**Background**

We build heavy transport carts to order for press shops, mould makers and steel plants. Their dies and machine parts now wait for a crane to cross the hall. They need a battery-powered, flat-deck transfer cart that runs without rails, takes a load from a crane, or drives under a loaded stand and carries it off. We expect to sell 20 a year.

**Goals**

- Carry 25 t, standing evenly on four feet at least 200 mm square, with its centre of gravity up to 150 mm off the middle in any direction.
- Offer a deck of at least 5.4 x 2.2 m.
- Pass under stands whose underside is 730 mm above the floor, and lift them at least 30 mm clear within 40 s.
- Travel lengthwise and sideways, and turn on the spot within a 7.5 m circle.
- Reach 20 m/min fully loaded, and climb 2%.
- Run by itself between stations, including with a lifted stand, among people on foot (ISO 3691-4).
- Give two hours of loaded travel on the level between overnight charges from a 230 V, 16 A socket.

**Constraints**

- At most 7 m long. The stands' legs leave 2.8 m between them.
- At most 9 t empty, for the halls' cranes.
- Indoor concrete, up to 15 mm low or high under any one corner; grinding dust; 5 to 40 °C.
- After a power failure with the load on, staff must be able to lower the load and tow the cart without opening the deck.
- Our trade is steel fabrication with a machine shop. No machine here can mill a welded frame of this size, and the edges of large plates are dressed by hand.

## Design

**What 25 t does to the tyres**

A tally by groups brings the empty mass to about 7,900 kg. I enter that and size with it: 32.9 t on the floor. A nominal 7,000 kg would hide 900 kg from whoever hangs the cart on a crane. Four single wheels would carry 8.2 t each, and a 400 x 180 polyurethane tyre is rated at 5.4 t. Eight carry 4.1 t each. I therefore use four twin-wheel bogies, 1,550 mm apart across the cart and 4,000 mm along it.

**Going sideways under a 730 mm stand**

Steering only one end would not let the cart move sideways. Mecanum wheels would, but they stand on narrow rollers instead of a full tread. I steer all four bogies through ±110°: sideways travel needs 90°, turning on the spot 69°, and the rest is for correction.

The deck is 6,000 x 2,500 mm and rides at 660 mm, 70 below the stand. A separate lifting table would need its own beams inside that height, at the expense of the main girders. So each bogie has a lift cylinder on its steering axis, and the whole frame rises.

**Three points on an uneven floor**

Both left cylinders share one oil circuit; each right cylinder has its own. The cart stands on three points, and a low corner moves no load between bogies. A 15 mm error shifts the left pistons by 7.5 mm each way. The cart rides on 12 mm of oil, so 4.5 mm remains, and travel is released from 3 mm.

The cylinders carry about 31.8 t, or 78 kN each. A load 150 mm off the middle adds up to 15 kN to the worst one, and the cart's own imbalance about 2.5 kN. With a 120 mm bore, 95 kN needs 84 bar. Travel and further lift are cut out above 90 bar, which protects tyres and hub reducers. A 100 mm bore would need 121 bar and leave no room for the rod.

**The cylinder as the bogie's leg**

The cylinder is inverted. Its rod is fixed to the turning plate and oil comes down through it, so no hose follows the stroke. When a driven bogie brakes with 24 kN at full lift, the neck of the 100 mm rod sees 24 kN x 569 mm = 13.7 kNm, or 139 MPa in bending. The notch at its 8 mm fillet makes that about 260, against a yield point of 500 for 42CrMo4 of this size; fatigue is still to be worked out. A 60 mm guide pin, 315 mm from the axis, carries the steering torque past the cylinder.

Below, a welded yoke rocks ±4° on two 60 mm trunnions, so both tyres stay on the floor. Its cheeks meet the barrel at the ends of that range.

**A flat ring seat on a warped frame**

A slewing ring needs a flat face, and the welded frame can't be milled. I machine a loose seat ring, 630 mm across, level it under the frame with four jack screws and bed it in 6 mm of epoxy resin. Twelve M12 screws hold it. The gears' centre distance is fixed by the turning plate, where the ring's pilot and the reducer's bore are cut in one set-up.

**Girders and deck**

Two S355 box girders, 400 x 150 x 10, run between the bogies. A load 150 mm off the middle puts (290 + 150) / 580 = 76% on one girder. As a point load at the middle of the 4 m span, that gives 186 kNm and about 190 MPa.

The deck is 15 mm S355 with ribs under the three cross seams. One foot brings 61 kN; I estimate 280 MPa at most, to be confirmed with strain gauges. A 12 mm plate would reach 280 x (15/12)² = 440 MPa, above yield. Over the batteries the stiffener is welded to the plate and lifts off with it.

**Travel and steering drives**

Rolling at 3% takes 9.7 kN and a 2% slope 6.5 kN, together 16.2 kN. Each driven wheel has a 3 kW servo motor and a 150:1 hub reducer, rated at 1,200 Nm or 6 kN at the tread. One driven bogie gives 12 kN, which is too little. Two, on a diagonal, give 24 kN. At 3,000 rpm the cart does 25 m/min.

To steer at standstill, two tyres at 52 kN scrub with about 2 x 52 x 0.7 x 0.045 = 3.3 kNm. On an undriven bogie, rolling round 250 mm from the axis adds 2 x 52 x 0.03 x 0.25 = 0.8 kNm, so it needs 4.1. The 1.2 kW motor drives through 200:1 and an 18-to-108-tooth gear, 1,200:1 in all. The axis is rated at 3 kNm and 4.5 kNm peak, so such a turn uses most of the peak. At that peak the reducer delivers 750 Nm, against its 1,600.

**Oil, battery and cables**

Raising four cylinders at 5 mm/s takes 13.6 L/min; the power pack gives 14. Holding valves keep the load up, and a burst valve guards each cylinder's hose.

Twenty-four gel cells store 48 V x 560 Ah = 27 kWh. Level loaded travel draws about 9.7 kN x 0.42 m/s / 0.75 = 5.4 kW, so two hours use 11 kWh. The 50 A charger returns that in about 4.5 hours, plus the final taper.

Over each bogie the cables roll in a U of 90 to 110 mm radius between a drum and a wall, then pass down through the slewing ring. The hose ends in a swivel on the rod. The electrical cabinet has a gasketed door and sealed cable entries against dust.

**Making twenty a year**

At this volume the frame is sawn, laser-cut and plasma-cut steel, welded without special dies. Screw threads for panels and shelf units are tapped after welding, so distortion doesn't move them. Cylinder parts and hubs are turned. The 160 wheel rims a year are sand-cast in ductile iron and machined. Slewing rings, drives, tyres, valves and most electronics are bought.

**Assembly, service and rescue**

The frame is welded and painted first. Each bogie is built complete, raised under its bedded seat ring and screwed on from above. Batteries, hydraulics and cabinet follow, then panels and deck. Loose centre covers give access to the front drivers and the pump; the rear drivers and the charger lie under screwed deck plates. With a bogie turned across, a wheel comes off through an arch in the cross member.

Without power, a cock for each circuit and a hand pump behind a side panel move the deck. An outside 24 V supply, plugged into the cabinet, releases the brakes for towing.

**Check against the brief**

- Payload and offset: not yet shown. The sums give 84 bar of 90 and about 5.0 t of 5.4 on the worst tyre, but rest on a tallied mass and an estimated imbalance. Each bogie's load must be weighed, and the fatigue of the piston rods and the girders' welds worked out. Deck stress under the feet is to be tested.
- Deck: met, 6.0 x 2.5 m.
- Stands: met in nominal sizes. With oil kept back for the uneven floor, the deck reaches about 787 mm, 57 above the stand's underside, in about 25 s. A low corner, frame bow and tyre squash take some of the 27 mm beyond the 30 asked; to be added up and tested.
- Directions and turning circle: met in geometry; the corners sweep 6.5 m. Steering a fully loaded bogie at standstill takes 4.1 of the 4.5 kNm peak, to which the slewing ring's friction must still be added; to be tested.
- Speed and slope: met lengthwise for loads set on by crane, 25 m/min and 24 kN against 16.2. Sideways or with a lifted stand the speed is missed, as the cart only creeps until it has the scanner changes below.
- Running by itself among people: missed. The two scanners cover only the ends. Above 15 mm of lift their plane is too high to be relied on for a person lying down. Sideways, on the spot or with a lifted stand, the cart only creeps while an operator holds a radio button. Automatic travel is lengthwise at ride height, where a camera at each end follows a painted line and reads code tags at the stations. Before release both flanks need safety scanners too, within the 150 mm that a stand's legs leave on each side, and every scan plane must stay at ride height while the deck rises. Until this is proven, also between those legs, the cart must not work among people on foot; after that, the creeping ends too. The model doesn't have these changes yet: it still has only the two end scanners, which rise with the deck.
- Battery duty: met by calculation; rolling resistance is to be tested.
- Length and width: met, 6.2 m over the scanner guards and 2.5 m. Flank scanners whose guards stand out 100 mm, like those at the ends, would leave 50 mm to a stand's legs on each side; whether the cart steers that closely is to be tested.
- Mass: met, about 7.9 t by the tally; to be weighed.
- Floor: to be tested. The 4.5 mm of oil left is only 1.5 above the point where travel is cut out, and uneven tyre squash or an error in ride height can use that up. The ride height must be set higher before release, at the expense of the 70 mm under the stand and the 15 mm of lift that the scan plane allows.
- Dust and temperature: to be tested. The drivers, pump controller and charger stand outside the cabinet with no dust protection specified yet; they must be ordered dust-tight or enclosed. The empty deck sinks by its own weight and will come down more slowly in cold oil.
- Rescue: lowering is met, and no deck plate comes off. Towing turns the hub reducers backwards; the pull it takes is to be worked out from their back-driving torque, then tested.

design.py (build123d, millimetres) builds the pieces and their assembly, and ends with product, the parts list, where each made piece names the folder of its shop programs. Part 1 of 5:

FILE: design.py
"""Heavy-load flat transfer AGV, 25 t: a welded frame under a flat deck, on four steered, lifting twin-wheel bogies."""

import math

from build123d import *


# Deck
DECK_W, DECK_L, DECK_Z, DECK_T = 2500, 6000, 660, 15
SEAMS, SEAM_GAP = (-1725, -50, 1350), 6
COVER_W, COVER_GAP = 840, 2
OVERHANG = 12
CLEAT_IN, CLEAT_L, CLEAT_H, CLEAT_T, CLEAT_SCREW = 250, 60, 50, 25, 30  # cleats under the plates
STIFFENER_H, STIFFENER_T, STIFFENER_PLAY = 80, 15, 5  # under the wings that cover the batteries, and lifted off with them
EDGE_W, EDGE_SEAM = 30, 3  # a fixed strip along each end, with a seam behind it
SPANS = list(zip([-DECK_L / 2, *(y + SEAM_GAP / 2 for y in SEAMS)], [*(y - SEAM_GAP / 2 for y in SEAMS), DECK_L / 2]))
PLATES_END = DECK_L / 2 - EDGE_W - EDGE_SEAM
SECTIONS = [(max(near, -PLATES_END), min(far, PLATES_END)) for near, far in SPANS]
SECTION_L = [far - near for near, far in SECTIONS]
SECTION_Y = [(near + far) / 2 for near, far in SECTIONS]
CLEAT_Y = [(near + CLEAT_IN, far - CLEAT_IN) for near, far in SPANS]
WING_W = (DECK_W - COVER_W) / 2 - COVER_GAP
WING_X = (DECK_W - WING_W) / 2
FRAME_Z = DECK_Z - DECK_T

# Skirt
PANEL_T, PANEL_GAP = 3, 1
SKIRT_LOW, SKIRT_HIGH = 68, 484
SKIRT_H, SKIRT_Z = SKIRT_HIGH - SKIRT_LOW, (SKIRT_HIGH + SKIRT_LOW) / 2
LOW_ROW, HIGH_ROW, SCREW_EDGE = 88, 465, 14
SIDE, END = DECK_W / 2 - OVERHANG - PANEL_T, DECK_L / 2 - OVERHANG - PANEL_T
VENT_X, VENT_Z = 775, 262
END_GRILLE = ((12, 7), (30, 30), (25, 25))  # count, pitch and size of the holes, across and up
SIDE_GRILLE = ((22, 2), (16, 105), (8, 100))  # slots too narrow for a finger, as the bogies swing close behind them
END_PANEL_W, END_SCREW_X = 2198, (-1085, -465, -158, 440, 465, 1085)
SCANNER_X, SLOT_X = -312, 140
SLOT_W, SLOT_H, SLOT_R, SLOT_PITCH, SLOT_Z = 120, 45, 14, 250, 417
BAY = 1040  # between the middle cross members
BAY_PANEL_W = BAY - PANEL_GAP
WHEEL_PANEL_FROM, WHEEL_PANEL_TO = 1.5 * BAY + PANEL_GAP / 2, END - SIDE + END_PANEL_W / 2
WHEEL_PANEL_W, WHEEL_PANEL_Y = WHEEL_PANEL_TO - WHEEL_PANEL_FROM, (WHEEL_PANEL_TO + WHEEL_PANEL_FROM) / 2
SIDE_VENT_PITCH = 560
BEZEL_W, BEZEL_H = 860, 290

# Fittings of the end face
LAMP_D, LAMP_Z, BUTTON_HOLE = 75, 358, 22.5
GUARD_W, GUARD_H, GUARD_T, GUARD_Z = 274, 172, 4, 160
HOOD_W, HOOD_D, HOOD_R, HOOD_FOOT_R = 190, 112, 40, 5
WINDOW_LOW, WINDOW_HIGH, WINDOW_FROM = 150, 204, 35
DIP_LOW, DIP_TOP_W, DIP_LOW_W = 126, 106, 86  # the window dips before the scanner's light
GUARD_SCREW_X, GUARD_SCREW_Z = 124, (LOW_ROW, 230)
SCANNER_W, SCANNER_D, SCANNER_Z, SCANNER_OUT = 112, 100, 86, 6
SCAN_Z, OPTICS_H, SCANNER_LID, SCANNER_LIGHT_Z = 174, 32, 14, 151  # the scan plane, in the middle of the optics; at 15 of lift it is still 11 under the top of a lying person, ISO 3691-4
SCANNER_PLUG_Z, SCANNER_PLUG_HOLE = 180, 25
BRACKET_T, BRACKET_R, BRACKET_H, BRACKET_D, BRACKET_Z = 3, 3, 60, 52, 124
BRACKET_SCREW_X, BRACKET_SCREW_Z, BRACKET_SIDE_OUT, BRACKET_SIDE_Y = 30, 138, 38, 18
NAME_PLATE, NAME_PLATE_X, RATING_PLATE, RATING_PLATE_X, PLATE_LEVEL, LABEL_T = (165, 65), -890, (105, 55), 938, 563, 1.5
RADIO_X, RADIO_Z, RADIO_W, RADIO_H, RADIO_D, RADIO_SCREW_X = 250, 415, 96, 130, 60, 62
RADIO_PLATE_W, RADIO_PLATE_FROM, RADIO_PLATE_TO = 160, -50, 130
STOP_BUTTON_Y, STOP_BUTTON_Z, SIDE_LAMP_Y = 2700, 600, -2570  # on the side beams
STOP_BOX, STOP_BOX_H, STOP_BOX_SCREW, STOP_BOX_NECK = 66, 55, 24, 22  # the box brings the mushroom out to the deck's edge
CAMERA, CAMERA_D, CAMERA_Z, CAMERA_SCREW_X = 70, 60, 150, 46  # behind each centre post; it follows a line on the floor

# Frame
BEAM_H, BEAM_W, BEAM_T = 160, 80, 10
BEAM_Z = FRAME_Z - BEAM_H / 2
POST_T, POST_R, POST_LEG, POST_TOP, POST_CORNER = 8, 10, 210, FRAME_Z - 5, 15
POST_SCREW = SIDE - END_SCREW_X[-1]
SIDE_BACK, END_BACK = SIDE - POST_T - BEAM_W, END - POST_T - BEAM_W
SIDE_BEAM_L = 2 * (END - POST_T - POST_R - 4)
RAIL_H, RAIL_T, SILL = 45, POST_T, 50  # behind the panels
RAIL_Z = FRAME_Z - BEAM_H + BEAM_T - RAIL_H / 2
BOGIE_X, BOGIE_Y = 775, 2000
WEB_T, NOTCH_PLAY = 12, 0.5
CROSS_Y = (BAY / 2, 1.5 * BAY, 2 * BOGIE_Y - 1.5 * BAY)
LOW_WINDOW, HIGH_WINDOW = (0, 170, 360, 120, 20), (0, 480, 340, 170, 40)  # x, z, width, height, corner
SIDE_WINDOW, WHEEL_ARCH = (BOGIE_X, 285, 440, 230, 40), (BOGIE_X, 210, 440, 400, 40)  # with the bogie turned across, a wheel is drawn off through the arch
CROSS_FIXTURE_HOLES = [(k * 1100, 350) for k in (-1, 0, 1)]  # they hold the plate while its edges are broken
GIRDER_W, GIRDER_H, GIRDER_T, GIRDER_R, GIRDER_X = 150, 400, 10, 20, 290
GIRDER_L = 2 * CROSS_Y[2] + 60
GIRDER_IN, GIRDER_OUT, GIRDER_LOW = GIRDER_X - GIRDER_W / 2, GIRDER_X + GIRDER_W / 2, FRAME_Z - GIRDER_H
DUCT_D, DUCT_Z, DUCT_Y, HOSE_DUCT_Y = 44, 604.5, (-210, -140, -70), 0  # ways through the girders for each band of cables and the hose, from each bogie's axis
GAS_VENT_D, GAS_VENT_Z, GAS_VENT_Y = 50, 605, (-300, -100, 100, 300)  # in the side beams, from the middle of each battery
STRINGER_W, STRINGER_T = 100, 15
STRINGER_X = GIRDER_OUT - GIRDER_R + math.sqrt(GIRDER_R ** 2 - (GIRDER_R - STRINGER_T) ** 2) + STRINGER_W / 2  # it touches the girder's corner
SEAT_RING_Z, SEAT_RING_T, SEAT_RING_D, BED_T, BED_BORE = 530, 20, 630, 6, 530  # no machine takes the welded frame, so each slewing ring's seat is cut loose and bedded level in resin
SEAT_Z, SEAT_T, SEAT_BORE, HEAD_HOLE, RIB_Y, SEAT_RIB_T, RIB_T = SEAT_RING_Z + SEAT_RING_T + BED_T, 25, 400, 30, 275, 30, 20
BED_PCD, BED_SCREW_AT, JACK_AT, BED_GRIP = 590, (10, 32, 55), 75, 12  # angles from the cart's cross axis, clear of ribs and stops
FACING, SEAT_FACE_D = 3, 560  # the slewing ring lies between faces that are cut flat
SEAT_L = CROSS_Y[2] - CROSS_Y[1] - WEB_T
RIB_H = FRAME_Z - SEAT_Z - SEAT_T
BAY_RIB_H, BAY_RIB_Y, CENTRE_RIB_H = 120, (SEAMS[1], (CROSS_Y[0] + SEAMS[2]) / 2, SEAMS[2]), 90  # each seam lies on ribs from side to side
CHANNEL_W, CHANNEL_H, CHANNEL_T, CHANNEL_R, CHANNEL_L = 320, 35, 4, 4, BAY - 2  # the cable tray, through the low windows
CHANNEL_Z = LOW_WINDOW[1] - LOW_WINDOW[3] / 2
OUTRIGGER_L, OUTRIGGER_ROOT, OUTRIGGER_HOLE = END_BACK - CROSS_Y[2] - WEB_T / 2, 330, 70
CENTRE_POST_T = 6
LUG_W, LUG_OUT, LUG_THREAD, LUG_Y = 60, 80, (40, 48), BOGIE_Y + RIB_Y  # M24 for a swivel hoist ring, EN 1677-1, slung from a spreader clear of the deck's edge
STOP_BLOCK = (100, 40, 35)  # they locate the covers
STEERING_STOP, STEERING_STOP_R, STEERING_STOP_AT, STOP_PLAY = (100, 40, 60), 336, 132, 3  # welded under the seat, in notches of its ring
SHELF_Z, SHELF_T, SHELF_L, SHELF_W = 286, 8, 900, 2 * GIRDER_IN
DRIVE_SHELF_FROM, DRIVE_SHELF_TO = -385, 290
VALVE_SHELF_X, VALVE_SHELF_Z, VALVE_SHELF_W = -1060, 200, 200  # behind the right middle panel, within reach under a load
BEARER, BEARER_T, BEARER_Z, BEARER_SCREW_Y = 60, 10, 126, 470
BEARER_L = BAY - WEB_T

# Steering
STEER_RANGE, STEER_REDUCTION = 110, 200
MODULE, RING_TEETH, PINION_TEETH, PRESSURE_ANGLE, BACKLASH, ROOT_FILLET = 5, 108, 18, 20, 0.25, 2.4
PINION_Y = MODULE * (RING_TEETH + PINION_TEETH) / 2
RING_H, RING_WIDTH, RING_BORE, RING_RACE, RING_SPIGOT = 55, 46, 356, 440, 456
RING_SCREWS, INNER_PCD, OUTER_PCD = 24, 396, 490
TABLE_T, TABLE_D, TABLE_FACE_D, FAN_W, FAN_R, TAIL_W = 30, 450, 460, 350, 400, 140
RING_Z = SEAT_RING_Z + FACING - RING_H
TABLE_TOP = RING_Z + FACING
TABLE_Z = TABLE_TOP - TABLE_T
RECESS, PORT_HOLE = 5, 25
WAY_X, WAY_Y, WAY_D = 100, 90, 70
FIXTURE_HOLES = [(side * x, y) for side in (-1, 1) for x, y in ((150, 0), (40, -250), (140, 250), (150, 345))]  # they hold the plate for milling
CLAMP, CLAMP_AT, CLAMP_PITCH, CLAMP_DROP, CLAMP_THREAD = (66, 20, 52), (60, 120, 300), 34, 37, (12, 15)  # cable clamps under the plate, between the ring's screws
STOP_PIN_D, STOP_PIN_HOLE, STOP_PIN_L, STOP_PIN_R, STOP_PIN_AT = 25, 24.97, 70, 296, 16.5
SWITCH_R, SWITCH_AT, SWITCH_GAP, SENSOR_L, SENSOR_HOLE = STEERING_STOP_R, 22, 4, 65, 18.5  # the switches pass the side beam's web at 27, over three times their range
SWITCH_Z = SEAT_Z - STEERING_STOP[2] - SWITCH_GAP
STROKE_SENSOR, STROKE_SENSOR_Y, STROKE_SCREW_X, STROKE_THREAD = (70, 60, 40), -140, 45, (10, 13)  # it hangs under the turning plate, and its wire is fast to the torque arm
ANCHOR_H, ANCHOR_THREAD = 12, (8, 11)
JUNCTION_Y, JUNCTION_SCREW_X, JUNCTION_THREAD = 120, 45, (12, 15)
GEARBOX_SIDE, GEARBOX_CORNER, GEARBOX_PILOT, GEARBOX_PCD, GEARBOX_FLANGE, GEARBOX_L = 160, 20, 130, 185, 15, 185  # planetary frame 160, with a short splined shaft
PINION_Z, PINION_HUB_D, PINION_HUB_L, PINION_L, PINION_POCKET = TABLE_Z + 17, 70, 17, 59, 58
SPLINES, SPLINE_ROOT, SPLINE_D, SPLINE_W, SPLINE_L = 8, 42, 48, 8, 47  # ISO 14, centred on the root
RETAINER_D, RETAINER_T, PINION_FLOAT = 54, 5, 0.2  # the retainer is bolted hard on the shaft's end, and the pinion floats under it
PINION_SEAT = SPLINE_L - PINION_FLOAT

# The rolling cable loop over each bogie, with +X toward the cart's side
DRUM_D, DRUM_T, WALL_R, WALL_T, WALL_H, WALL_AT, WALL_TAIL = 200, 4, 330, 3, 45, 48, 10  # the loop rolls between a drum on the turret and a wall on the seat
PAN_FROM, PAN_W, PAN_T, PAN_R, PAN_HOLE, PAN_THREAD = -305, 516, 5, 40, 370, 14  # the floor under it, over the seat's screws
PAN_HOLES, PAN_WASHER = [(-280, 225), (-215, 0), (0, 215)], (6.4, 18, 1.6)
TURNTABLE_D, TURNTABLE_HOLE, NOTCH_FROM, NOTCH_TO = 364, 60, 175, 255  # the floor's turning middle, level with the pan; the cables come up through its notch
STANDOFF_PCD, STANDOFF_STUD, STANDOFF_THREAD = 172, 10, (12, 16)
BAND_PITCH, BAND_H, LOOM_TURN, TURN_LAG = 10, 37, 5, 3  # the angle of the U; an inner band's U rolls further, so it lies back a little
LOOM_CLAMP, LOOM_FOOT, LOOM_FOOT_T, DRUM_CLAMP_AT, RIB_CLAMP_X = (36, 40, 38), 26, 10, 268, 60
SEAT_TOP = SEAT_Z + SEAT_T
PAN_Z, STANDOFF_L, RIB_FACE = SEAT_TOP + PAN_T, SEAT_TOP - TABLE_TOP, RIB_Y - SEAT_RIB_T / 2

# Lift cylinder
STROKE, BORE, ROD_D = 150, 120, 100
RIDE = 12  # the cart is loaded and driven with this much oil under its pistons; it stands on the bases only when it is parked
END_MARGIN = 3  # it travels only with every piston this far off both ends
PISTON_Z, PISTON_L, PISTON_D, PISTON_FLOOR, PISTON_WAY = 102, 105, 119.4, 59, 32  # its length keeps strip and bush 121 apart at full stroke
ROD_Z = PISTON_Z + PISTON_FLOOR
ROD_L = TABLE_Z + RECESS - ROD_Z
STRIP_GROOVE, SEAL_GROOVE = (117, 4, 29), (105, 33, 43)  # root diameter, from, to
PISTON_SPIGOT, SPIGOT_L, PISTON_PCD, PISTON_SCREWS, PISTON_GRIP = 90, 47, 64, 8, 46
O_RING_GROOVE, O_RING = (85.2, 32, 36.15), (85, 3)
ROD_FLANGE_D, ROD_FLANGE_T, ROD_NECK_R = 180, 25, 8
OIL_WAY, G38, G38_PITCH = 15.5, 16.662, 1.337  # port G3/8, ISO 228
BASE_T, BASE_SPIGOT, BASE_POCKET = 20, 5, 100
GROOVE_ANGLE, ROOT_FACE_D = 60, 125  # the base is butt-welded through the whole wall, in a V whose root its spigot backs
RUN_OUT_D, RUN_OUT_L, MOUTH_L, MOUTH_ANGLE = 122, 8, 5, 20  # the hone runs out at the foot; the mouth leads the seal in, ISO 5597
GLAND_D, GLAND_SPIGOT, GLAND_FLANGE, GLAND_GRIP, GLAND_PCD, GLAND_SCREWS = 170, 35, 30, 19, 140, 8
ROD_BUSH_D, ROD_BUSH_L, ROD_BUSH_FLOOR, WIPER_D, WIPER_L = 105, 50, 8, 110, 7
AIR_WAY, AIR_WAY_R, AIR_WAY_L, BREATHER_AT = 4, (BORE + ROD_BUSH_D) / 4, 46, 45  # the room over the piston breathes through the gland
BARREL_Z, GLAND_Z = PISTON_Z - RIDE - BASE_SPIGOT, PISTON_Z + PISTON_L + STROKE - RIDE
BARREL_L = GLAND_Z + GLAND_SPIGOT - BARREL_Z
BARREL_D, BARREL_FOOT_D, BARREL_HEAD_D = 169.4, 140, 160
ARM_Z, ARM_T, ARM_D, ARM_W, ARM_EYE = 342, 30, 204, 90, 104
GUIDE_Y, GUIDE_L = -PINION_Y, 275
GUIDE_FLANGE_D, GUIDE_FLANGE_T, GUIDE_NECK_R, GUIDE_PCD, GUIDE_SCREWS = 115, 20, 4, 88, 8
PORT_DEPTH, BASE_POCKET_L = 16, 2
GLAND_THREAD, PISTON_THREAD, BREATHER_THREAD = (19, 24), (22, 27), (12, 28)  # depths of thread and hole

# Rocker
ROCK_RANGE = 4
TRUNNION_D, COLLAR_W, COLLAR_L, COLLAR_H = 60, 170, 165, 80  # trunnions 60 H8/f7
BUSH_D, BUSH_L, BUSH_FLANGE_D, BUSH_FLANGE_T = 70, 40, 80, 4
TRUNNION_FLANGE_D = 76  # a trunnion bush's flange passes under the barrel's waist
GREASE_W, GREASE_DEPTH, GREASE_HOLE, NIPPLE_THREAD = 3, 1, 2.5, 8  # a groove round each bush and one in its bore, fed by a nipple M6
SADDLE_Y, SADDLE_T, SADDLE_H = 87, 40, 118
CAP_W, CAP_H, CAP_SCREW_X, CAP_THREAD = 150, 48, 58, (26, 32)
DOWEL_D, DOWEL_L, DOWEL_AT, DOWEL_PRESS, DOWEL_SLIP = 8, 20, (44, 10), 7.98, 8.02  # two dowels bring each cap back to where it was bored with its saddle
CHEEK_X, CHEEK_T, CHEEK, CHEEK_TOP_R, CHEEK_LOW_R = 94, 25, 260, 50, 8
CHEEK_PILOT, CHEEK_PILOT_L, CHEEK_SCREW_X, CHEEK_SCREW_Y, CHEEK_GRIP = 110, 12, 50, 105, 19
CHEEK_FACE = CHEEK_X + CHEEK_T

# Wheels; lengths along the axle count from the cheek's face
WHEEL_D, WHEEL_W, WHEEL_X = 400, 180, 250
AXLE_Z = WHEEL_D / 2
RIM_D, RIM_BORE, RIM_WEB_AT, RIM_WEB_T, RIM_FILLET, BAND_T = 266.7, 220, 100, 20, 5, 8  # press-on tyre seat 10 1/2 in
RIM_LEAD_D, RIM_LEAD_L = 265, 14  # starts the tyre square in the press
TYRE_GRIP = 0.08  # the band is sold 0.5 under the seat, and drawn as the press has stretched it
WHEEL_PILOT, WHEEL_PCD, WHEEL_BOLTS, HUB_FLANGE_D = 130, 168, 10, 200
RIM_PILOT = WHEEL_PILOT + 0.12  # as bored; it closes to a sliding fit when the tyre is pressed on
RIM_AT = WHEEL_X - WHEEL_W / 2 - CHEEK_FACE
HUB_FACE = RIM_AT + RIM_WEB_AT
TRAVEL_REDUCTION, MOTOR_Y, HOUSING_T, SPINDLE_D = 150, 200, 35, 140
AXLE_PLATE_T, AXLE_ROOT_D, SEAL_LAND_D, AXLE_THREAD, AXLE_L = 30, 90, 80, 65, 182
BEARING_BORE, BEARING_D, BEARING_W, CUP_W = 70, 110, 25, 19  # 32014 X
INNER_BEARING_AT, OUTER_BEARING_AT = 59, HUB_FACE
HUB_FROM, HUB_TO, HUB_D, HUB_FLANGE_T, HUB_WAIST = 43, 180, 140, 22, 98
LIP_SEAL_W, NUT_D, NUT_L = 10, 85, 12
HUB_CAP_D, HUB_CAP_T, HUB_CAP_SKIRT, HUB_CAP_BORE, HUB_CAP_WALL, HUB_CAP_PCD, HUB_CAP_THREAD = 129, 9, 12, 100, 4, 120, (10, 13)
RELIEF_D, RELIEF_L = 62, 5

# Servo motors by their standard flanges: side, pilot, bolt circle, hole, shaft, shaft's length, then the lengths of stator, brake and encoder
TRAVEL_MOTOR = dict(side=130, pilot=110, pcd=145, hole=9, shaft=22, reach=30, stator=165, brake=50, encoder=30)  # ordered with the short shaft that hub drives take
STEERING_MOTOR = dict(side=80, pilot=70, pcd=90, hole=5.5, shaft=19, reach=35, stator=125, brake=38, encoder=22)
MOTOR_FLANGE_T, SOCKET_H = 12, 30

# Battery, cabinet and electrics
CELL_W, CELL_L, CELL_H, CELL_GAP, CELL_POST, POST_PITCH = 155, 198, 400, 2, 25, 100
CELLS_ACROSS, CELLS_ALONG, TRAY_X, TRAY_Y, TRAY_BEARER_X = 3, 4, 880, -BAY, 170
TRAY_T, TRAY_R, TRAY_H = 4, 5, 300
TRAY_W, TRAY_L = CELLS_ACROSS * (CELL_W + CELL_GAP) + 2 * TRAY_R, CELLS_ALONG * (CELL_L + CELL_GAP)
TRAY_END_W, TRAY_SHOULDER, FOOT_TO = TRAY_W + 30, 330, 495
TRAY_EYE_D, TRAY_EYE_Z, TRAY_EAR_R = 40, 455, 40  # the eye stands clear over the cells
CABINET_T, CABINET_R, CABINET_L, CABINET_H, CABINET_D = 3, 4, 870, 264, 202
CABINET_BACK, CABINET_Z, CABINET_BEARER_X = 990, 289, 65
CABINET_END_W, CABINET_END_H = CABINET_D + 10, 322
CABINET_X = CABINET_BACK + CABINET_D - CABINET_END_W / 2
DOORWAY, DOOR_BORDER, DOOR_SCREW_IN = (CABINET_L, CABINET_H - 2 * CABINET_T), 31, 10
DOOR_L, DOOR_H = (size + 2 * DOOR_BORDER for size in DOORWAY)
GASKET_W, GASKET_T, DOOR_SPACER = 12, 6, (6.4, 12, 4)  # the door comes down on its spacers with the foam squeezed by a third
DOOR_Z = CABINET_D + 2 * CABINET_T + DOOR_SPACER[2]
DOOR_SCREWS = [(i * (DOOR_L / 2 - DOOR_SCREW_IN) / 2, j * (DOOR_H / 2 - DOOR_SCREW_IN)) for i in range(-2, 3) for j in (-1, 0, 1) if j or abs(i) == 2]
RESCUE_AT, KNOB_HOLE = (-270, 20), 68
DISPLAY, DISPLAY_AT, KEY_SWITCH_AT, KNOB_D, INLET_AT, INLET_D = (190, 135), (60, 40), (240, 70), 60, (-385, 20), 52
BOARD_W, BOARD_L, BOARD_T, BOARD_Y, BOARD_UP, BOARD_SCREW_IN, PLUG_H = 200, 120, 1.6, -300, 12, 6, 9
BOX_W, BOX_L, BOX_H, BOX_WALL, BOX_POST, BOX_EAR, LID_T = 240, 160, 55, 4, 20, 16, 5
BOARD_PLUGS = {"trunk": (0, 0), "right bogie": (-62, 48), "drivers": (0, 48), "camera": (31, 48), "left bogie": (62, 48), "right stop": (-74, -48), "scanner": (-44, -48),
               "lamp": (-16, -48), "radio": (14, -48), "side lamp": (46, -48), "left stop": (74, -48)}
PACK_Y, PACK_AXIS, MOUNT_H, MOUNT_X, MOUNT_Y = -BAY, 112, 25, 125, 170
MANIFOLD, MANIFOLD_AT, CIRCUIT_X, SERVICE_X, CARTRIDGE_X = (420, 90, 70), (170, 0), (-150, -50, 50), 145, 25
EARTH_AT, FRAME_EARTH_AT, EARTH_STUD_L, TOOTHED_T = (-400, 95), (470, 50), 16, 0.7  # on the cabinet's wall and door; on the valve shelf
FLANGE_T = 5

# Bought boxes: size, place on their shelf or on the cabinet's back wall, screw size, and the terminals on their tops
PHASES = {"U": -16, "V": 0, "W": 16}
UNITS = {
    "Travel driver": dict(size=(300, 200, 85), at=(0, 130), screw=6,
                          ends={**{f"motor {w} {phase}": (-100, y + off) for w, y in ((1, 10), (2, -60)) for phase, off in PHASES.items()}, "encoder 1": (-68, 10), "encoder 2": (-68, -60),
                                "plus": (20, 70), "minus": (-20, 70), "minus out": (-15, -84), "bus": (115, -84), "release": (85, 70), "release out": (85, -84)}),
    "Steering driver": dict(size=(280, 130, 65), at=(0, -100), screw=6,
                            ends={**{f"{hand} motor {phase}": (side * (80 - off), -10) for hand, side in (("right", -1), ("left", 1)) for phase, off in PHASES.items()},
                                  "right encoder": (-40, -10), "left encoder": (40, -10), "plus": (15, 30), "minus": (-15, 30), "bus": (0, -45), "bus out": (115, 45), "release": (85, 45)}),
    "Pump controller": dict(size=(240, 150, 70), at=(-270, 0), screw=6, ends={"plus": (-30, 50), "minus": (-60, 50), "bus": (-90, 50), "motor": (70, 50), "valves": (90, 12), "sensors": (90, -28)}),
    "Charger": dict(size=(320, 480, 170), at=(0, 40), screw=6, ends={"plus": (60, -200), "minus": (-60, -200), "interlock": (110, -200), "mains": (-100, 190)}),
    "Isolator": dict(size=(104, 90, 50), at=(372, 10), screw=5, ends={"in": (24, 30), "out": (-24, 30)}),
    "Fuse block": dict(size=(110, 60, 50), at=(258, 40), screw=5, ends={"in": (28, 0), "out": (-28, 0), "charger": (0, -18), "converter": (0, 18)}),
    "Steering fuse": dict(size=(90, 56, 50), at=(165, -45), screw=5, ends={"in": (0, -14), "front": (-15, 16), "rear": (15, 16)}),
    "Mains breaker": dict(size=(90, 50, 60), at=(-385, -45), screw=5, ends={"in": (-14, -10), "out": (14, 16)}),
    "Contactor": dict(size=(90, 70, 50), at=(150, 40), screw=5, ends={"in": (20, 0), "out": (-20, 0), "coil": (0, 24)}),
    "Power block": dict(size=(170, 70, 50), at=(-95, 30), screw=5,
                        ends={"in": (60, 10), "rear": (45, -18), "charger": (15, -18), "pump": (-15, -18), "front": (-45, -18), "converter": (-60, 18), "steering": (25, 0)}),
    "Converter": dict(size=(170, 48, 45), at=(-280, 100), screw=5, ends={"minus": (-55, 0), "plus": (55, 0), "out": (20, 0)}),
    "Breaker block": dict(size=(70, 48, 70), at=(32, 100), screw=5, ends={"in": (10, 0), "out": (-10, 0)}),
    "Safety controller": dict(size=(170, 48, 70), at=(-95, 100), screw=5,
                              ends={"in": (-57, 0), "front": (-38, 0), "rear": (-19, 0), "bus": (0, 0), "coil 1": (19, 0), "coil 2": (38, 0), "charger": (57, 0)}),
    "Vehicle controller": dict(size=(230, 44, 45), at=(190, 103), screw=5, ends={"bus": (-80, 0), "display": (-40, 0), "key": (50, 0), "pump": (85, 0)}),
}
SECOND_CONTACTOR, MINUS_BLOCK, UNIT_SCREW_IN = (50, 40), (-290, 30), 8
MAIN_D, FEED_D, TRUNK_D, LEAD_D = 21, 16, 11, 6  # cables of 120 and 70 mm2; trunks, mains and 16 mm2; signal leads and earth
CABINET_EXIT_Y, GROMMET_WALL = -100, 4
EXITS = {MAIN_D: {"plus": 396, "minus": -205}, FEED_D: {"charger plus": 240},
         TRUNK_D: {"rear steering": 180, "front steering": 150, "rear trunk": 20, "front trunk": -15, "mains": -385},
         LEAD_D: {"pump bus": 275, "interlock": 120, "rear release": -80, "front release": -172, "earth": -415}}  # each cable has a grommet of its own size
EXIT_X = {name: x for exits in EXITS.values() for name, x in exits.items()}

CLEARANCE = {4: 4.5, 5: 5.5, 6: 6.6, 8: 9, 10: 11, 12: 13.5, 16: 17.5}
PITCH = {4: 0.7, 5: 0.8, 6: 1, 8: 1.25, 10: 1.5, 12: 1.75, 16: 2, 24: 3}
TAP_DRILL = {4: 3.3, 5: 4.2, 6: 5, 8: 6.8, 10: 8.5, 12: 10.2, 16: 14, 24: 21}
LEAD_IN, COUNTERBORE_10, COUNTERBORE_12, COUNTERBORE_16 = 0.8, 18, 20, 26
EDGE_BREAK = 0.3  # on cut edges that hands or cables meet: drawn where they are dressed by hand, left to the router on panels and cross members
CLINCH = {4: (5.4, 7.9, 2), 5: (6.4, 8.7, 2), 6: (8.7, 11, 4)}  # self-clinching nuts: hole, body, height
ON_FLOOR = (Align.CENTER, Align.CENTER, Align.MIN)
HANGING = (Align.CENTER, Align.CENTER, Align.MAX)


def bolt_circle(diameter, count, start=0):
    return [polar(diameter / 2, start + 360 * k / count) for k in range(count)]


def corners(x, y):
    return [(-x, -y), (x, -y), (x, y), (-x, y)]


def panel_screws(width, middle=False):
    across = (-width / 2 + SCREW_EDGE, *([0] if middle else []), width / 2 - SCREW_EDGE)
    return [(x, z - SKIRT_Z) for x in across for z in (LOW_ROW, HIGH_ROW)]


def unit_screws(name):
    width, length, _ = UNITS[name]["size"]
    x, y = width / 2 - UNIT_SCREW_IN, length / 2 - UNIT_SCREW_IN
    return corners(x, y) if length > 100 else [(-x, 0), (x, 0)]


def moved(points, by):
    return [(x + by[0], y + by[1]) for x, y in points]


# Hole patterns that two pieces share
END_SCREWS = [(x, z - SKIRT_Z) for x in END_SCREW_X for z in (LOW_ROW, HIGH_ROW)]
SIDE_PANELS = ((-WHEEL_PANEL_Y, WHEEL_PANEL_W, True), (-BAY, BAY_PANEL_W, False), (0, BAY_PANEL_W, False), (BAY, BAY_PANEL_W, False), (WHEEL_PANEL_Y, WHEEL_PANEL_W, True))
SIDE_SCREWS = [(at + x, z) for at, width, middle in SIDE_PANELS for x, z in panel_screws(width, middle)]
SIDE_SCREW_X = sorted({x for x, _ in SIDE_SCREWS})
END_RAIL_L, SIDE_RAIL_L = 2 * (SIDE - POST_LEG), 2 * (END - POST_LEG)
END_RAIL_HOLES, SIDE_RAIL_HOLES = END_SCREW_X[1:-1], SIDE_SCREW_X[1:-1]
END_SILL_HOLES = [-x for x in (*END_RAIL_HOLES, SCANNER_X - GUARD_SCREW_X, SCANNER_X + GUARD_SCREW_X)]
GUARD_SCREWS = [(x, z) for z in GUARD_SCREW_Z for x in (-GUARD_SCREW_X, GUARD_SCREW_X)]
RADIO_HOLES = [(-RADIO_SCREW_X, 0), (RADIO_SCREW_X, 0)]
CAMERA_HOLES, STOP_BOX_HOLES = [(-CAMERA_SCREW_X, 0), (CAMERA_SCREW_X, 0)], corners(STOP_BOX_SCREW, STOP_BOX_SCREW)[::2]
LOOM_CLAMP_HOLES = [(LOOM_CLAMP[0] + LOOM_FOOT / 2, side * LOOM_CLAMP[1] / 4) for side in (-1, 1)]
DRUM_CLAMP, RIB_CLAMP = Rot(0, 0, DRUM_CLAMP_AT) * Pos(DRUM_D / 2, 0), Pos(RIB_CLAMP_X, -RIB_FACE) * Rot(0, 0, 90)
DRUM_CLAMP_HOLES, RIB_CLAMP_HOLES = ([tuple((clamp * Pos(p)).position)[:2] for p in LOOM_CLAMP_HOLES] for clamp in (DRUM_CLAMP, RIB_CLAMP))
BED_HOLES, JACK_HOLES = [p for angle in BED_SCREW_AT for p in corners(*polar(BED_PCD / 2, angle))], corners(*polar(BED_PCD / 2, JACK_AT))
STANDOFF_HOLES, STROKE_SENSOR_HOLES = bolt_circle(STANDOFF_PCD, 4), [(-STROKE_SCREW_X, 0), (STROKE_SCREW_X, 0)]
STEERING_STOPS = [Rot(0, 0, 90 + side * STEERING_STOP_AT) * Pos(STEERING_STOP_R, side * STEERING_STOP[1] / 2) for side in (-1, 1)]
PISTON_HOLES, GUIDE_HOLES = bolt_circle(PISTON_PCD, PISTON_SCREWS), bolt_circle(GUIDE_PCD, GUIDE_SCREWS, 22.5)
DUCTS = [end * BOGIE_Y + y for end in (-1, 1) for y in (*DUCT_Y, HOSE_DUCT_Y)]
SEAT_HOLES, RING_HOLES = bolt_circle(OUTER_PCD, RING_SCREWS, 7.5), bolt_circle(INNER_PCD, RING_SCREWS, 7.5)
ROD_HOLES = GLAND_HOLES = bolt_circle(GLAND_PCD, GLAND_SCREWS, 22.5)  # in line: a key reaches the gland's screws through the rod's flange
HUB_CAP_HOLES, CLAMP_HOLES = bolt_circle(HUB_CAP_PCD, 4), [polar(INNER_PCD / 2, angle) for angle in CLAMP_AT]
WHEEL_HOLES, CHEEK_HOLES = bolt_circle(WHEEL_PCD, WHEEL_BOLTS, 18), corners(CHEEK_SCREW_X, CHEEK_SCREW_Y)
GEARBOX_HOLES = bolt_circle(GEARBOX_PCD, 4, 45)
STOP_PINS = [polar(STOP_PIN_R, 90 + side * STOP_PIN_AT) for side in (-1, 1)]
SWITCHES = [polar(SWITCH_R, 90 + side * SWITCH_AT) for side in (-1, 1)]
JUNCTION_HOLES = [(-JUNCTION_SCREW_X, JUNCTION_Y), (JUNCTION_SCREW_X, JUNCTION_Y)]
BOARD_HOLES = corners(BOARD_W / 2 - BOARD_SCREW_IN, BOARD_L / 2 - BOARD_SCREW_IN)
BOX_HOLES, LID_HOLES = corners((BOX_W + BOX_EAR) / 2, BOX_L / 2 - BOX_POST), corners((BOX_W - BOX_POST) / 2, (BOX_L - BOX_POST) / 2)
MOUNT_HOLES, MANIFOLD_HOLES = corners(MOUNT_X, MOUNT_Y), corners(MANIFOLD[0] / 2 - 12, MANIFOLD[1] / 2 - 12)
DRIVE_SHELF_HOLES = [p for name in ("Travel driver", "Steering driver") for p in moved(unit_screws(name), UNITS[name]["at"])] + moved(BOX_HOLES, (0, BOARD_Y))
PUMP_CONTROLLER_HOLES, CHARGER_HOLES = (moved(unit_screws(name), UNITS[name]["at"]) for name in ("Pump controller", "Charger"))
CABINET_UNITS = [(name, UNITS[name]["at"]) for name in ("Isolator", "Fuse block", "Steering fuse", "Mains breaker", "Contactor", "Power block", "Converter", "Breaker block",
                                                        "Safety controller", "Vehicle controller")]
CABINET_UNITS += [("Contactor", SECOND_CONTACTOR), ("Power block", MINUS_BLOCK)]
CABINET_HOLES = [p for name, at in CABINET_UNITS for p in moved(unit_screws(name), at)]
BRANCHES = ((UNITS["Power block"]["at"], ("rear", "pump", "front")), (MINUS_BLOCK, ("rear", "charger", "pump", "front")))
CABINET_EXITS = {d: [(x, CABINET_EXIT_Y) for x in exits.values()] for d, exits in EXITS.items()}
CABINET_EXITS[FEED_D] += [(at[0] + UNITS["Power block"]["ends"][end][0], CABINET_EXIT_Y) for at, ends in BRANCHES for end in ends]
DISPLAY_HOLES, INLET_HOLES = corners(DISPLAY[0] / 2 + 8, DISPLAY[1] / 2 - 10), corners(26, 26)


def stepped(start, *steps):
    """Half the section of a stepped round about Z: from start, each (diameter, up to)."""
    points, z = [(0, start)], start
    for diameter, to in steps:
        points += [(diameter / 2, z), (diameter / 2, to)]
        z = to
    return half_section(*points, (0, z))


def half_section(*points):
    with BuildSketch(Plane.XZ) as sketch:
        Polygon(*points, align=None)
    return sketch.sketch


def rims(part, *circles):
    """The round edges about Z at each (diameter, z)."""
    rounds = part.edges().filter_by(GeomType.CIRCLE)
    return [e for e in rounds for d, z in circles if abs(2 * e.radius - d) < 0.001 and (e.arc_center - Vector(0, 0, z)).length < 0.001]


def at_height(points, z):
    return [(x, y, z) for x, y in points]


def folded(thickness, points, radii):
    """The section of a folded sheet in XY: its middle line through points, with the inner radius of each bend."""
    with BuildSketch() as sketch:
        with BuildLine() as line:
            Polyline(*points)
            for corner, radius in zip(points[1:], radii):
                fillet(line.vertices().sort_by_distance((*corner, 0))[0], radius + thickness / 2)
        middle = line.wire()
        sides = [middle.offset_2d(thickness / 2, side=side, closed=True) for side in (Side.LEFT, Side.RIGHT)]
        add([Face(side) if Face(side).normal_at().Z > 0 else -Face(side) for side in sides])
    return sketch.sketch


# Deck

def deck_plate(section, width):
    with BuildPart() as plate:
        with BuildSketch():
            RectangleRounded(width, SECTION_L[section], 2)
        extrude(amount=DECK_T)
        chamfer(plate.edges().filter_by(Plane.XY), EDGE_BREAK)
    return plate.part


def make_front_wing():
    return deck_plate(0, WING_W)


def make_front_cover():
    return deck_plate(0, COVER_W)


def make_middle_wing():
    return deck_plate(1, WING_W)


def make_middle_cover():
    return deck_plate(1, COVER_W)


def make_middle_deck():
    return deck_plate(2, DECK_W)


def make_rear_deck():
    return deck_plate(3, DECK_W)


def make_deck_edge():
    with BuildPart() as strip:
        Box(DECK_W, EDGE_W, DECK_T, align=ON_FLOOR)
        chamfer(strip.edges().filter_by(Plane.YZ), EDGE_BREAK)
    return strip.part


def make_deck_cleat():
    return flat_bar(CLEAT_L, CLEAT_H, CLEAT_T, [(0, CLEAT_H / 2 - CLEAT_SCREW)], 12)


def make_wing_stiffener():
    with BuildPart() as bar:
        Box(SIDE_BACK - GIRDER_OUT - STRINGER_W - 2 * STIFFENER_PLAY, STIFFENER_T, STIFFENER_H, align=HANGING)
    return bar.part


# Skirt: each panel has X to the right, Y up and Z outward

def vent_centres(vents):
    return [(x, VENT_Z - SKIRT_Z) for x in vents]


def skirt_panel(width, screws, vents=(), grille=None, slots_at=None):
    with BuildPart() as panel:
        with BuildSketch():
            RectangleRounded(width, SKIRT_H, 2)
            with Locations(*screws):
                Circle(CLEARANCE[8] / 2, mode=Mode.SUBTRACT)
            if slots_at is not None:
                with Locations((slots_at - SLOT_PITCH / 2, SLOT_Z - SKIRT_Z), (slots_at + SLOT_PITCH / 2, SLOT_Z - SKIRT_Z)):
                    RectangleRounded(SLOT_W, SLOT_H, SLOT_R, mode=Mode.SUBTRACT)
        extrude(amount=PANEL_T)
        if vents:
            count, pitch, size = grille
            with Locations(*vent_centres(vents)):
                with GridLocations(*pitch, *count):
                    Box(*size, 4 * PANEL_T, mode=Mode.SUBTRACT)
    return panel.part


END_VENTS, SIDE_VENTS = (-VENT_X, VENT_X), (-SIDE_VENT_PITCH / 2, SIDE_VENT_PITCH / 2)
BRACKET_SCREWS = [(-BRACKET_SCREW_X, BRACKET_SCREW_Z), (BRACKET_SCREW_X, BRACKET_SCREW_Z)]


def make_end_panel():
    with BuildPart() as panel:
        add(skirt_panel(END_PANEL_W, END_SCREWS, END_VENTS, END_GRILLE, SLOT_X))
        with BuildSketch():
            for diameter, holes in ((CLEARANCE[8], GUARD_SCREWS), (CLEARANCE[5], BRACKET_SCREWS), (SCANNER_PLUG_HOLE, [(0, SCANNER_PLUG_Z)]), (BUTTON_HOLE, [(0, LAMP_Z)])):
                with Locations(*moved(holes, (SCANNER_X, -SKIRT_Z))):
                    Circle(diameter / 2)
        extrude(amount=PANEL_T, mode=Mode.SUBTRACT)
    return panel.part


def make_wheel_panel():
    return skirt_panel(WHEEL_PANEL_W, panel_screws(WHEEL_PANEL_W, middle=True), SIDE_VENTS, SIDE_GRILLE)


def make_bay_panel():
    return skirt_panel(BAY_PANEL_W, panel_screws(BAY_PANEL_W), slots_at=0)


def make_control_bezel():
    with BuildPart() as bezel:
        add(skirt_panel(BAY_PANEL_W, panel_screws(BAY_PANEL_W)))
        with BuildSketch():
            with Locations((0, CABINET_Z - SKIRT_Z)):
                RectangleRounded(BEZEL_W, BEZEL_H, SLOT_R)
        extrude(amount=PANEL_T, mode=Mode.SUBTRACT)
    return bezel.part


def guard_section():
    leg, nose, foot = HOOD_W / 2 - GUARD_T / 2, -HOOD_D + GUARD_T / 2, -GUARD_T / 2
    line = [(-GUARD_W / 2, foot), (-leg, foot), (-leg, nose), (leg, nose), (leg, foot), (GUARD_W / 2, foot)]
    return GUARD_T, line, (HOOD_FOOT_R, HOOD_R - GUARD_T, HOOD_R - GUARD_T, HOOD_FOOT_R)


DIP = [(x, z - GUARD_Z) for x, z in ((-DIP_LOW_W / 2, DIP_LOW), (DIP_LOW_W / 2, DIP_LOW), (DIP_TOP_W / 2, WINDOW_LOW), (-DIP_TOP_W / 2, WINDOW_LOW))]


def make_scanner_guard():
    """A hat section about Z, standing out toward -Y, with the scanner's window round its nose."""
    with BuildPart() as guard:
        extrude(folded(*guard_section()), GUARD_H / 2, both=True)
        with BuildSketch(Plane.XZ.offset(WINDOW_FROM)):
            with Locations((0, (WINDOW_LOW + WINDOW_HIGH) / 2 - GUARD_Z)):
                Rectangle(GUARD_W, WINDOW_HIGH - WINDOW_LOW)
        extrude(amount=HOOD_D, mode=Mode.SUBTRACT)
        with BuildSketch(Plane.XZ.offset(HOOD_D)):
            Polygon(*DIP, align=None)
        extrude(amount=-GUARD_T, mode=Mode.SUBTRACT)
        with BuildSketch(Plane.XZ):
            with Locations(*moved(GUARD_SCREWS, (0, -GUARD_Z))):
                Circle(CLEARANCE[8] / 2)
        extrude(amount=GUARD_T, mode=Mode.SUBTRACT)
    return guard.part


def make_guard_lid():
    with BuildPart() as lid:
        with BuildSketch() as outline:
            Rectangle(HOOD_W, HOOD_D, align=(Align.CENTER, Align.MAX))
            fillet(outline.vertices().group_by(Axis.Y)[0], HOOD_R)
        extrude(amount=GUARD_T)
    return lid.part


def bracket_section():
    leg, back = SCANNER_W / 2 + BRACKET_T / 2, -BRACKET_T / 2
    return BRACKET_T, [(-leg, -BRACKET_D), (-leg, back), (leg, back), (leg, -BRACKET_D)], (BRACKET_R, BRACKET_R)


def make_scanner_bracket():
    """A U about Z; the lower screws' wider holes let the scan plane be levelled."""
    with BuildPart() as bracket:
        extrude(folded(*bracket_section()), BRACKET_H / 2, both=True)
        with BuildSketch(Plane.YZ):
            with Locations((-BRACKET_SIDE_OUT, BRACKET_SIDE_Y)):
                Circle(CLEARANCE[5] / 2)
            with Locations((-BRACKET_SIDE_OUT, -BRACKET_SIDE_Y)):
                Circle(CLEARANCE[6] / 2)
        extrude(amount=SCANNER_W, both=True, mode=Mode.SUBTRACT)
        with BuildSketch(Plane.XZ):
            with Locations(*moved(BRACKET_SCREWS, (0, -BRACKET_Z))):
                Circle(CLEARANCE[5] / 2)
        extrude(amount=BRACKET_T, mode=Mode.SUBTRACT)
    return bracket.part


def label(size):
    with BuildPart() as plate:
        with BuildSketch():
            RectangleRounded(*size, 4)
        extrude(amount=LABEL_T)
    return plate.part


def make_name_plate():
    return label(NAME_PLATE)


def make_rating_plate():
    return label(RATING_PLATE)


# Frame: bars lie along X

def box_bar(length, width, height, wall, radius):
    with BuildPart() as bar:
        with BuildSketch(Plane.YZ):
            RectangleRounded(width, height, radius)
            RectangleRounded(width - 2 * wall, height - 2 * wall, radius - wall, mode=Mode.SUBTRACT)
        extrude(amount=length / 2, both=True)
    return bar.part


def channel_bar(length):
    with BuildPart() as bar:
        with BuildSketch(Plane.YZ):
            Rectangle(BEAM_H, BEAM_W, align=(Align.CENTER, Align.MIN))
            with Locations((0, BEAM_T)):
                Rectangle(BEAM_H - 2 * BEAM_T, BEAM_W, align=(Align.CENTER, Align.MIN), mode=Mode.SUBTRACT)
        extrude(amount=length / 2, both=True)
    return bar.part


def angle_bar(length, leg, wall, holes, row, thread):
    with BuildPart() as bar:
        with BuildSketch(Plane.YZ):
            Polygon((0, 0), (leg, 0), (leg, wall), (wall, wall), (wall, leg), (0, leg), align=None)
        extrude(amount=length / 2, both=True)
        with Locations(*[(x, row, wall) for x in holes]):
            Hole(thread / 2)
    return bar.part


def flat_bar(length, width, thickness, holes, diameter):
    with BuildPart() as bar:
        Box(length, width, thickness)
        with Locations(*holes):
            Hole(diameter / 2)
    return bar.part

def make_main_girder():
    with BuildPart() as girder:
        add(box_bar(GIRDER_L, GIRDER_H, GIRDER_W, GIRDER_T, GIRDER_R))
        chamfer(girder.edges().filter_by(Plane.YZ), EDGE_BREAK)
        with Locations(*[(x, DUCT_Z - GIRDER_LOW - GIRDER_H / 2) for x in DUCTS]):
            Hole(DUCT_D / 2)
    return girder.part


BUTTON_PLACES = [(x, STOP_BUTTON_Z - BEAM_Z) for x in (-STOP_BUTTON_Y, STOP_BUTTON_Y)]
BUTTON_THREADS = [p for at in BUTTON_PLACES for p in moved(STOP_BOX_HOLES, at)]


def side_beam_holes(hand):
    """In the web, by diameter: the deck's screws, the two stop buttons with the lamp, and the vents over the battery."""
    return {CLEARANCE[12]: [(hand * y, BEAM_H / 2 - CLEAT_SCREW) for pair in CLEAT_Y for y in pair], BUTTON_HOLE: [*BUTTON_PLACES, (SIDE_LAMP_Y, 0)],
            GAS_VENT_D: [(hand * (TRAY_Y + y), GAS_VENT_Z - BEAM_Z) for y in GAS_VENT_Y]}


def side_beam(hand):
    with BuildPart() as beam:
        add(channel_bar(SIDE_BEAM_L))
        chamfer(beam.edges().filter_by(Plane.YZ), EDGE_BREAK)
        for diameter, holes in (*side_beam_holes(hand).items(), (5, BUTTON_THREADS)):
            with Locations(*holes):
                Hole(diameter / 2)
        chamfer(beam.edges().filter_by(GeomType.CIRCLE).group_by(SortBy.RADIUS)[-1], EDGE_BREAK)
    return beam.part


def make_left_beam():
    return side_beam(1)


def make_right_beam():
    return side_beam(-1)


def make_end_beam():
    return channel_bar(2 * SIDE_BACK)


def cross_plate(opening):
    notch_in, notch_out, ledge = GIRDER_IN - NOTCH_PLAY, GIRDER_OUT + NOTCH_PLAY, GIRDER_OUT + STRINGER_W + NOTCH_PLAY
    foot, wall, shelf = SKIRT_LOW + RAIL_T, SIDE - RAIL_T, FRAME_Z - BEAM_H
    half = [(wall, foot), (wall, shelf), (SIDE_BACK, shelf), (SIDE_BACK, FRAME_Z), (ledge, FRAME_Z), (ledge, FRAME_Z - STRINGER_T),
            (notch_out, FRAME_Z - STRINGER_T), (notch_out, GIRDER_LOW), (notch_in, GIRDER_LOW), (notch_in, FRAME_Z)]
    with BuildPart() as member:
        with BuildSketch() as outline:
            Polygon(*half, *[(-x, z) for x, z in reversed(half)], align=None)
            fillet([v for v in outline.vertices() if abs(v.Y - GIRDER_LOW) < 0.01], GIRDER_R)
            for x, z, *size in (LOW_WINDOW, HIGH_WINDOW, opening, (-opening[0], *opening[1:])):
                with Locations((x, z)):
                    RectangleRounded(*size, mode=Mode.SUBTRACT)
        extrude(amount=WEB_T)
        with Locations(*CROSS_FIXTURE_HOLES):
            Hole(CLEARANCE[6] / 2)
    return member.part


def make_cross_member():
    return cross_plate(SIDE_WINDOW)


def make_arched_member():
    return cross_plate(WHEEL_ARCH)


def seat_outline():
    with BuildSketch() as outline:
        with Locations(((GIRDER_OUT + SIDE_BACK) / 2 - BOGIE_X, 0)):
            Rectangle(SIDE_BACK - GIRDER_OUT, SEAT_L)
    return outline.sketch


def make_bogie_seat():
    """Left as it is welded. The heads of the slewing ring's screws stand in its wide holes, and the seat ring's screws are sunk under the cable pan."""
    with BuildPart() as seat:
        extrude(seat_outline(), SEAT_T)
        Hole(SEAT_BORE / 2)
        with Locations(*SEAT_HOLES):
            Hole(HEAD_HOLE / 2)
        with Locations(*at_height(BED_HOLES, SEAT_T)):
            CounterBoreHole(CLEARANCE[12] / 2, COUNTERBORE_12 / 2, SEAT_T - BED_GRIP)
        with Locations(*at_height(PAN_HOLES + RIB_CLAMP_HOLES, SEAT_T)):
            CounterBoreHole(TAP_DRILL[6] / 2, 6 / 2, PAN_THREAD)
    return seat.part


def seat_ring_outline(bore):
    with BuildSketch() as outline:
        Circle(SEAT_RING_D / 2)
        Circle(bore / 2, mode=Mode.SUBTRACT)
        with Locations(*STEERING_STOPS):
            RectangleRounded(*(size + 2 * STOP_PLAY for size in STEERING_STOP[:2]), STOP_PLAY, mode=Mode.SUBTRACT)
    return outline.sketch


def make_seat_ring():
    """The slewing ring's face and the pilot for its spigot are underneath. Four jack screws hold it level while its bed sets, and come out again."""
    with BuildPart() as ring:
        extrude(seat_ring_outline(RING_SPIGOT), SEAT_RING_T)
        Cylinder(SEAT_FACE_D / 2, FACING, align=ON_FLOOR, mode=Mode.SUBTRACT)
        chamfer(rims(ring, (RING_SPIGOT, FACING)), LEAD_IN)
        for diameter, holes in ((CLEARANCE[16], SEAT_HOLES), (12, BED_HOLES), (8, JACK_HOLES)):
            with Locations(*holes):
                Hole(diameter / 2)
    return ring.part


def make_seat_bed():
    """Chocking resin, which takes up the welded seat's warp; the screws through it are waxed."""
    with BuildPart() as bed:
        extrude(seat_ring_outline(BED_BORE), BED_T)
        with Locations(*BED_HOLES):
            Hole(CLEARANCE[12] / 2)
    return bed.part


def make_cable_pan():
    with BuildPart() as pan:
        with BuildSketch() as outline:
            Circle(WALL_R - 1)
            Rectangle(-PAN_FROM, PAN_W, align=(Align.MAX, Align.CENTER))
            with Locations((PAN_FROM, 0)):
                Rectangle(2 * WALL_R, PAN_W, align=(Align.MIN, Align.CENTER), mode=Mode.INTERSECT)
            fillet(outline.vertices().group_by(Axis.X)[0], PAN_R)
            Circle(PAN_HOLE / 2, mode=Mode.SUBTRACT)
            with Locations(*PAN_HOLES, *RIB_CLAMP_HOLES):
                Circle(CLEARANCE[6] / 2, mode=Mode.SUBTRACT)
        extrude(amount=PAN_T)
    return pan.part


def loom_wall_section():
    middle = WALL_R + WALL_T / 2
    (x, y), = moved([polar(middle, WALL_AT)], polar(WALL_TAIL, WALL_AT + 90))
    return WALL_T, [(x, -y), (middle / math.cos(math.radians(WALL_AT)), 0), (x, y)], (WALL_R,)


def make_loom_wall():
    with BuildPart() as strip:
        extrude(folded(*loom_wall_section()), WALL_H / 2, both=True)
    return strip.part


def notched_rib(height, thickness):
    """From the girder to the side beam, notched under the stringer; Y = 0 lies under the deck."""
    length, notch = SIDE_BACK - GIRDER_OUT, STRINGER_W + NOTCH_PLAY
    with BuildPart() as rib:
        with BuildSketch():
            Polygon((0, -height), (length, -height), (length, 0), (notch, 0), (notch, -STRINGER_T), (0, -STRINGER_T), align=None)
        extrude(amount=thickness)
    return rib.part


def make_deck_rib():
    return notched_rib(RIB_H, SEAT_RIB_T)


def make_bay_rib():
    return notched_rib(BAY_RIB_H, RIB_T)


def make_centre_rib():
    with BuildPart() as rib:
        Box(2 * GIRDER_IN, RIB_T, CENTRE_RIB_H, align=HANGING)
    return rib.part


def make_stringer_bracket():
    """It props the stringer where a wing's stiffener ends."""
    with BuildPart() as bracket:
        with BuildSketch():
            Polygon((0, 0), (0, -BAY_RIB_H), (RIB_T, -BAY_RIB_H), (STRINGER_W, -RIB_T), (STRINGER_W, 0), align=None)
        extrude(amount=WEB_T)
    return bracket.part


def tray_edges(tray):
    """The cut edges of a U that runs along Z: both ends and both rims."""
    return tray.edges().filter_by(Plane.XY) + tray.edges().filter_by(Axis.Z).group_by(Axis.Y)[-1]


def cable_tray_section():
    side, floor = (CHANNEL_W - CHANNEL_T) / 2, CHANNEL_T / 2
    return CHANNEL_T, [(-side, CHANNEL_H), (-side, floor), (side, floor), (side, CHANNEL_H)], (CHANNEL_R, CHANNEL_R)


def make_cable_tray():
    """A U with its floor on Y = 0, running along Z."""
    with BuildPart() as tray:
        extrude(folded(*cable_tray_section()), CHANNEL_L / 2, both=True)
        chamfer(tray_edges(tray), EDGE_BREAK)
    return tray.part


def make_outrigger():
    """From the outer cross member to the end beam; Y = 0 lies under the stringer."""
    with BuildPart() as plate:
        with BuildSketch():
            Polygon((0, 0), (0, -OUTRIGGER_ROOT), (OUTRIGGER_L, STRINGER_T - BEAM_H), (OUTRIGGER_L, 0), align=None)
            with Locations(*[(abs(y) - CROSS_Y[2] - WEB_T / 2, STRINGER_T - BEAM_H / 2) for y in (STOP_BUTTON_Y, SIDE_LAMP_Y)]):
                Circle(OUTRIGGER_HOLE / 2, mode=Mode.SUBTRACT)
        extrude(amount=WEB_T)
        chamfer(plate.edges().filter_by(Plane.XY), EDGE_BREAK)
    return plate.part


def make_stringer():
    with BuildPart() as stringer:
        Box(2 * END_BACK, STRINGER_W, STRINGER_T)
    return stringer.part


def elbow(thickness, radius, along_x, along_y):
    """The section of an L with its outer faces in X = 0 and Y = 0."""
    middle = thickness / 2
    return thickness, [(along_x, middle), (middle, middle), (middle, along_y)], (radius,)


POST_SECTION = elbow(POST_T, POST_R, POST_LEG, POST_LEG)


def make_corner_post():
    with BuildPart() as post:
        extrude(folded(*POST_SECTION), POST_TOP - SKIRT_LOW)
        top = post.edges().group_by(Axis.Z)[-1]
        fillet([top.sort_by(Axis.X)[-1], top.sort_by(Axis.Y)[-1]], POST_CORNER)
        foot, *_, head = post.edges().filter_by(Plane.XY).group_by(Axis.Z)
        chamfer(foot + head, EDGE_BREAK)  # from the head it runs on round the corners and down both legs
        for z in (LOW_ROW - SKIRT_LOW, HIGH_ROW - SKIRT_LOW):
            with Locations(Pos(POST_SCREW, 0, z) * Rot(90, 0, 0), Pos(0, POST_SCREW, z) * Rot(0, -90, 0)):
                Hole(8 / 2, POST_T)
    return post.part


CENTRE_POST_L = FRAME_Z - BEAM_H - SKIRT_LOW - RAIL_T
CAMERA_THREADS = [(CAMERA_Z - SKIRT_LOW - RAIL_T - CENTRE_POST_L / 2, x, -BEAM_W / 2) for x, _ in CAMERA_HOLES]


def make_centre_post():
    with BuildPart() as post:
        add(box_bar(CENTRE_POST_L, BEAM_H, BEAM_W, CENTRE_POST_T, 2 * CENTRE_POST_T))
        chamfer(post.edges().filter_by(Plane.YZ), EDGE_BREAK)
        with Locations(*[Pos(p) * Rot(180, 0, 0) for p in CAMERA_THREADS]):
            Hole(6 / 2, CENTRE_POST_T)
    return post.part


def make_end_rail():
    return flat_bar(END_RAIL_L, RAIL_H, RAIL_T, [(x, HIGH_ROW - RAIL_Z) for x in END_RAIL_HOLES], 8)


def make_side_rail():
    return flat_bar(SIDE_RAIL_L, RAIL_H, RAIL_T, [(x, HIGH_ROW - RAIL_Z) for x in SIDE_RAIL_HOLES], 8)


def make_end_sill():
    return angle_bar(END_RAIL_L, SILL, RAIL_T, END_SILL_HOLES, LOW_ROW - SKIRT_LOW, 8)


def make_side_sill():
    return angle_bar(SIDE_RAIL_L, SILL, RAIL_T, SIDE_RAIL_HOLES, LOW_ROW - SKIRT_LOW, 8)


def make_bearer():
    return angle_bar(BEARER_L, BEARER, BEARER_T, (-BEARER_SCREW_Y, BEARER_SCREW_Y), BEARER / 2, 10)


def make_lifting_lug():
    """It stands on the side beam's web, between the flanges; the hoist ring bears on its top."""
    with BuildPart() as lug:
        Box(LUG_W, BEAM_H - 2 * BEAM_T - 2 * NOTCH_PLAY, LUG_OUT, align=ON_FLOOR)
        with Locations((0, 0, LUG_OUT)):
            Hole(24 / 2, LUG_THREAD[0])
            Hole(TAP_DRILL[24] / 2, LUG_THREAD[1])
    return lug.part


def make_stop_block():
    with BuildPart() as block:
        Box(*STOP_BLOCK)
    return block.part


def make_steering_stop():
    with BuildPart() as block:
        Box(*STEERING_STOP)
    return block.part


def shelf(near, far, *patterns, width=SHELF_W):
    """A plate that carries units, with each (diameter, holes)."""
    with BuildPart() as plate:
        with BuildSketch():
            with Locations((0, (near + far) / 2)):
                RectangleRounded(width, far - near, 6)
        extrude(amount=SHELF_T)
        for diameter, holes in patterns:
            with Locations(*holes):
                Hole(diameter / 2)
    return plate.part


def make_radio_plate():
    return shelf(RADIO_PLATE_FROM, RADIO_PLATE_TO, (6, RADIO_HOLES), width=RADIO_PLATE_W)


def make_drive_shelf():
    return shelf(DRIVE_SHELF_FROM, DRIVE_SHELF_TO, (6, DRIVE_SHELF_HOLES))


def make_pump_shelf():
    return shelf(-MOUNT_Y - 50, MOUNT_Y + 50, (8, MOUNT_HOLES))
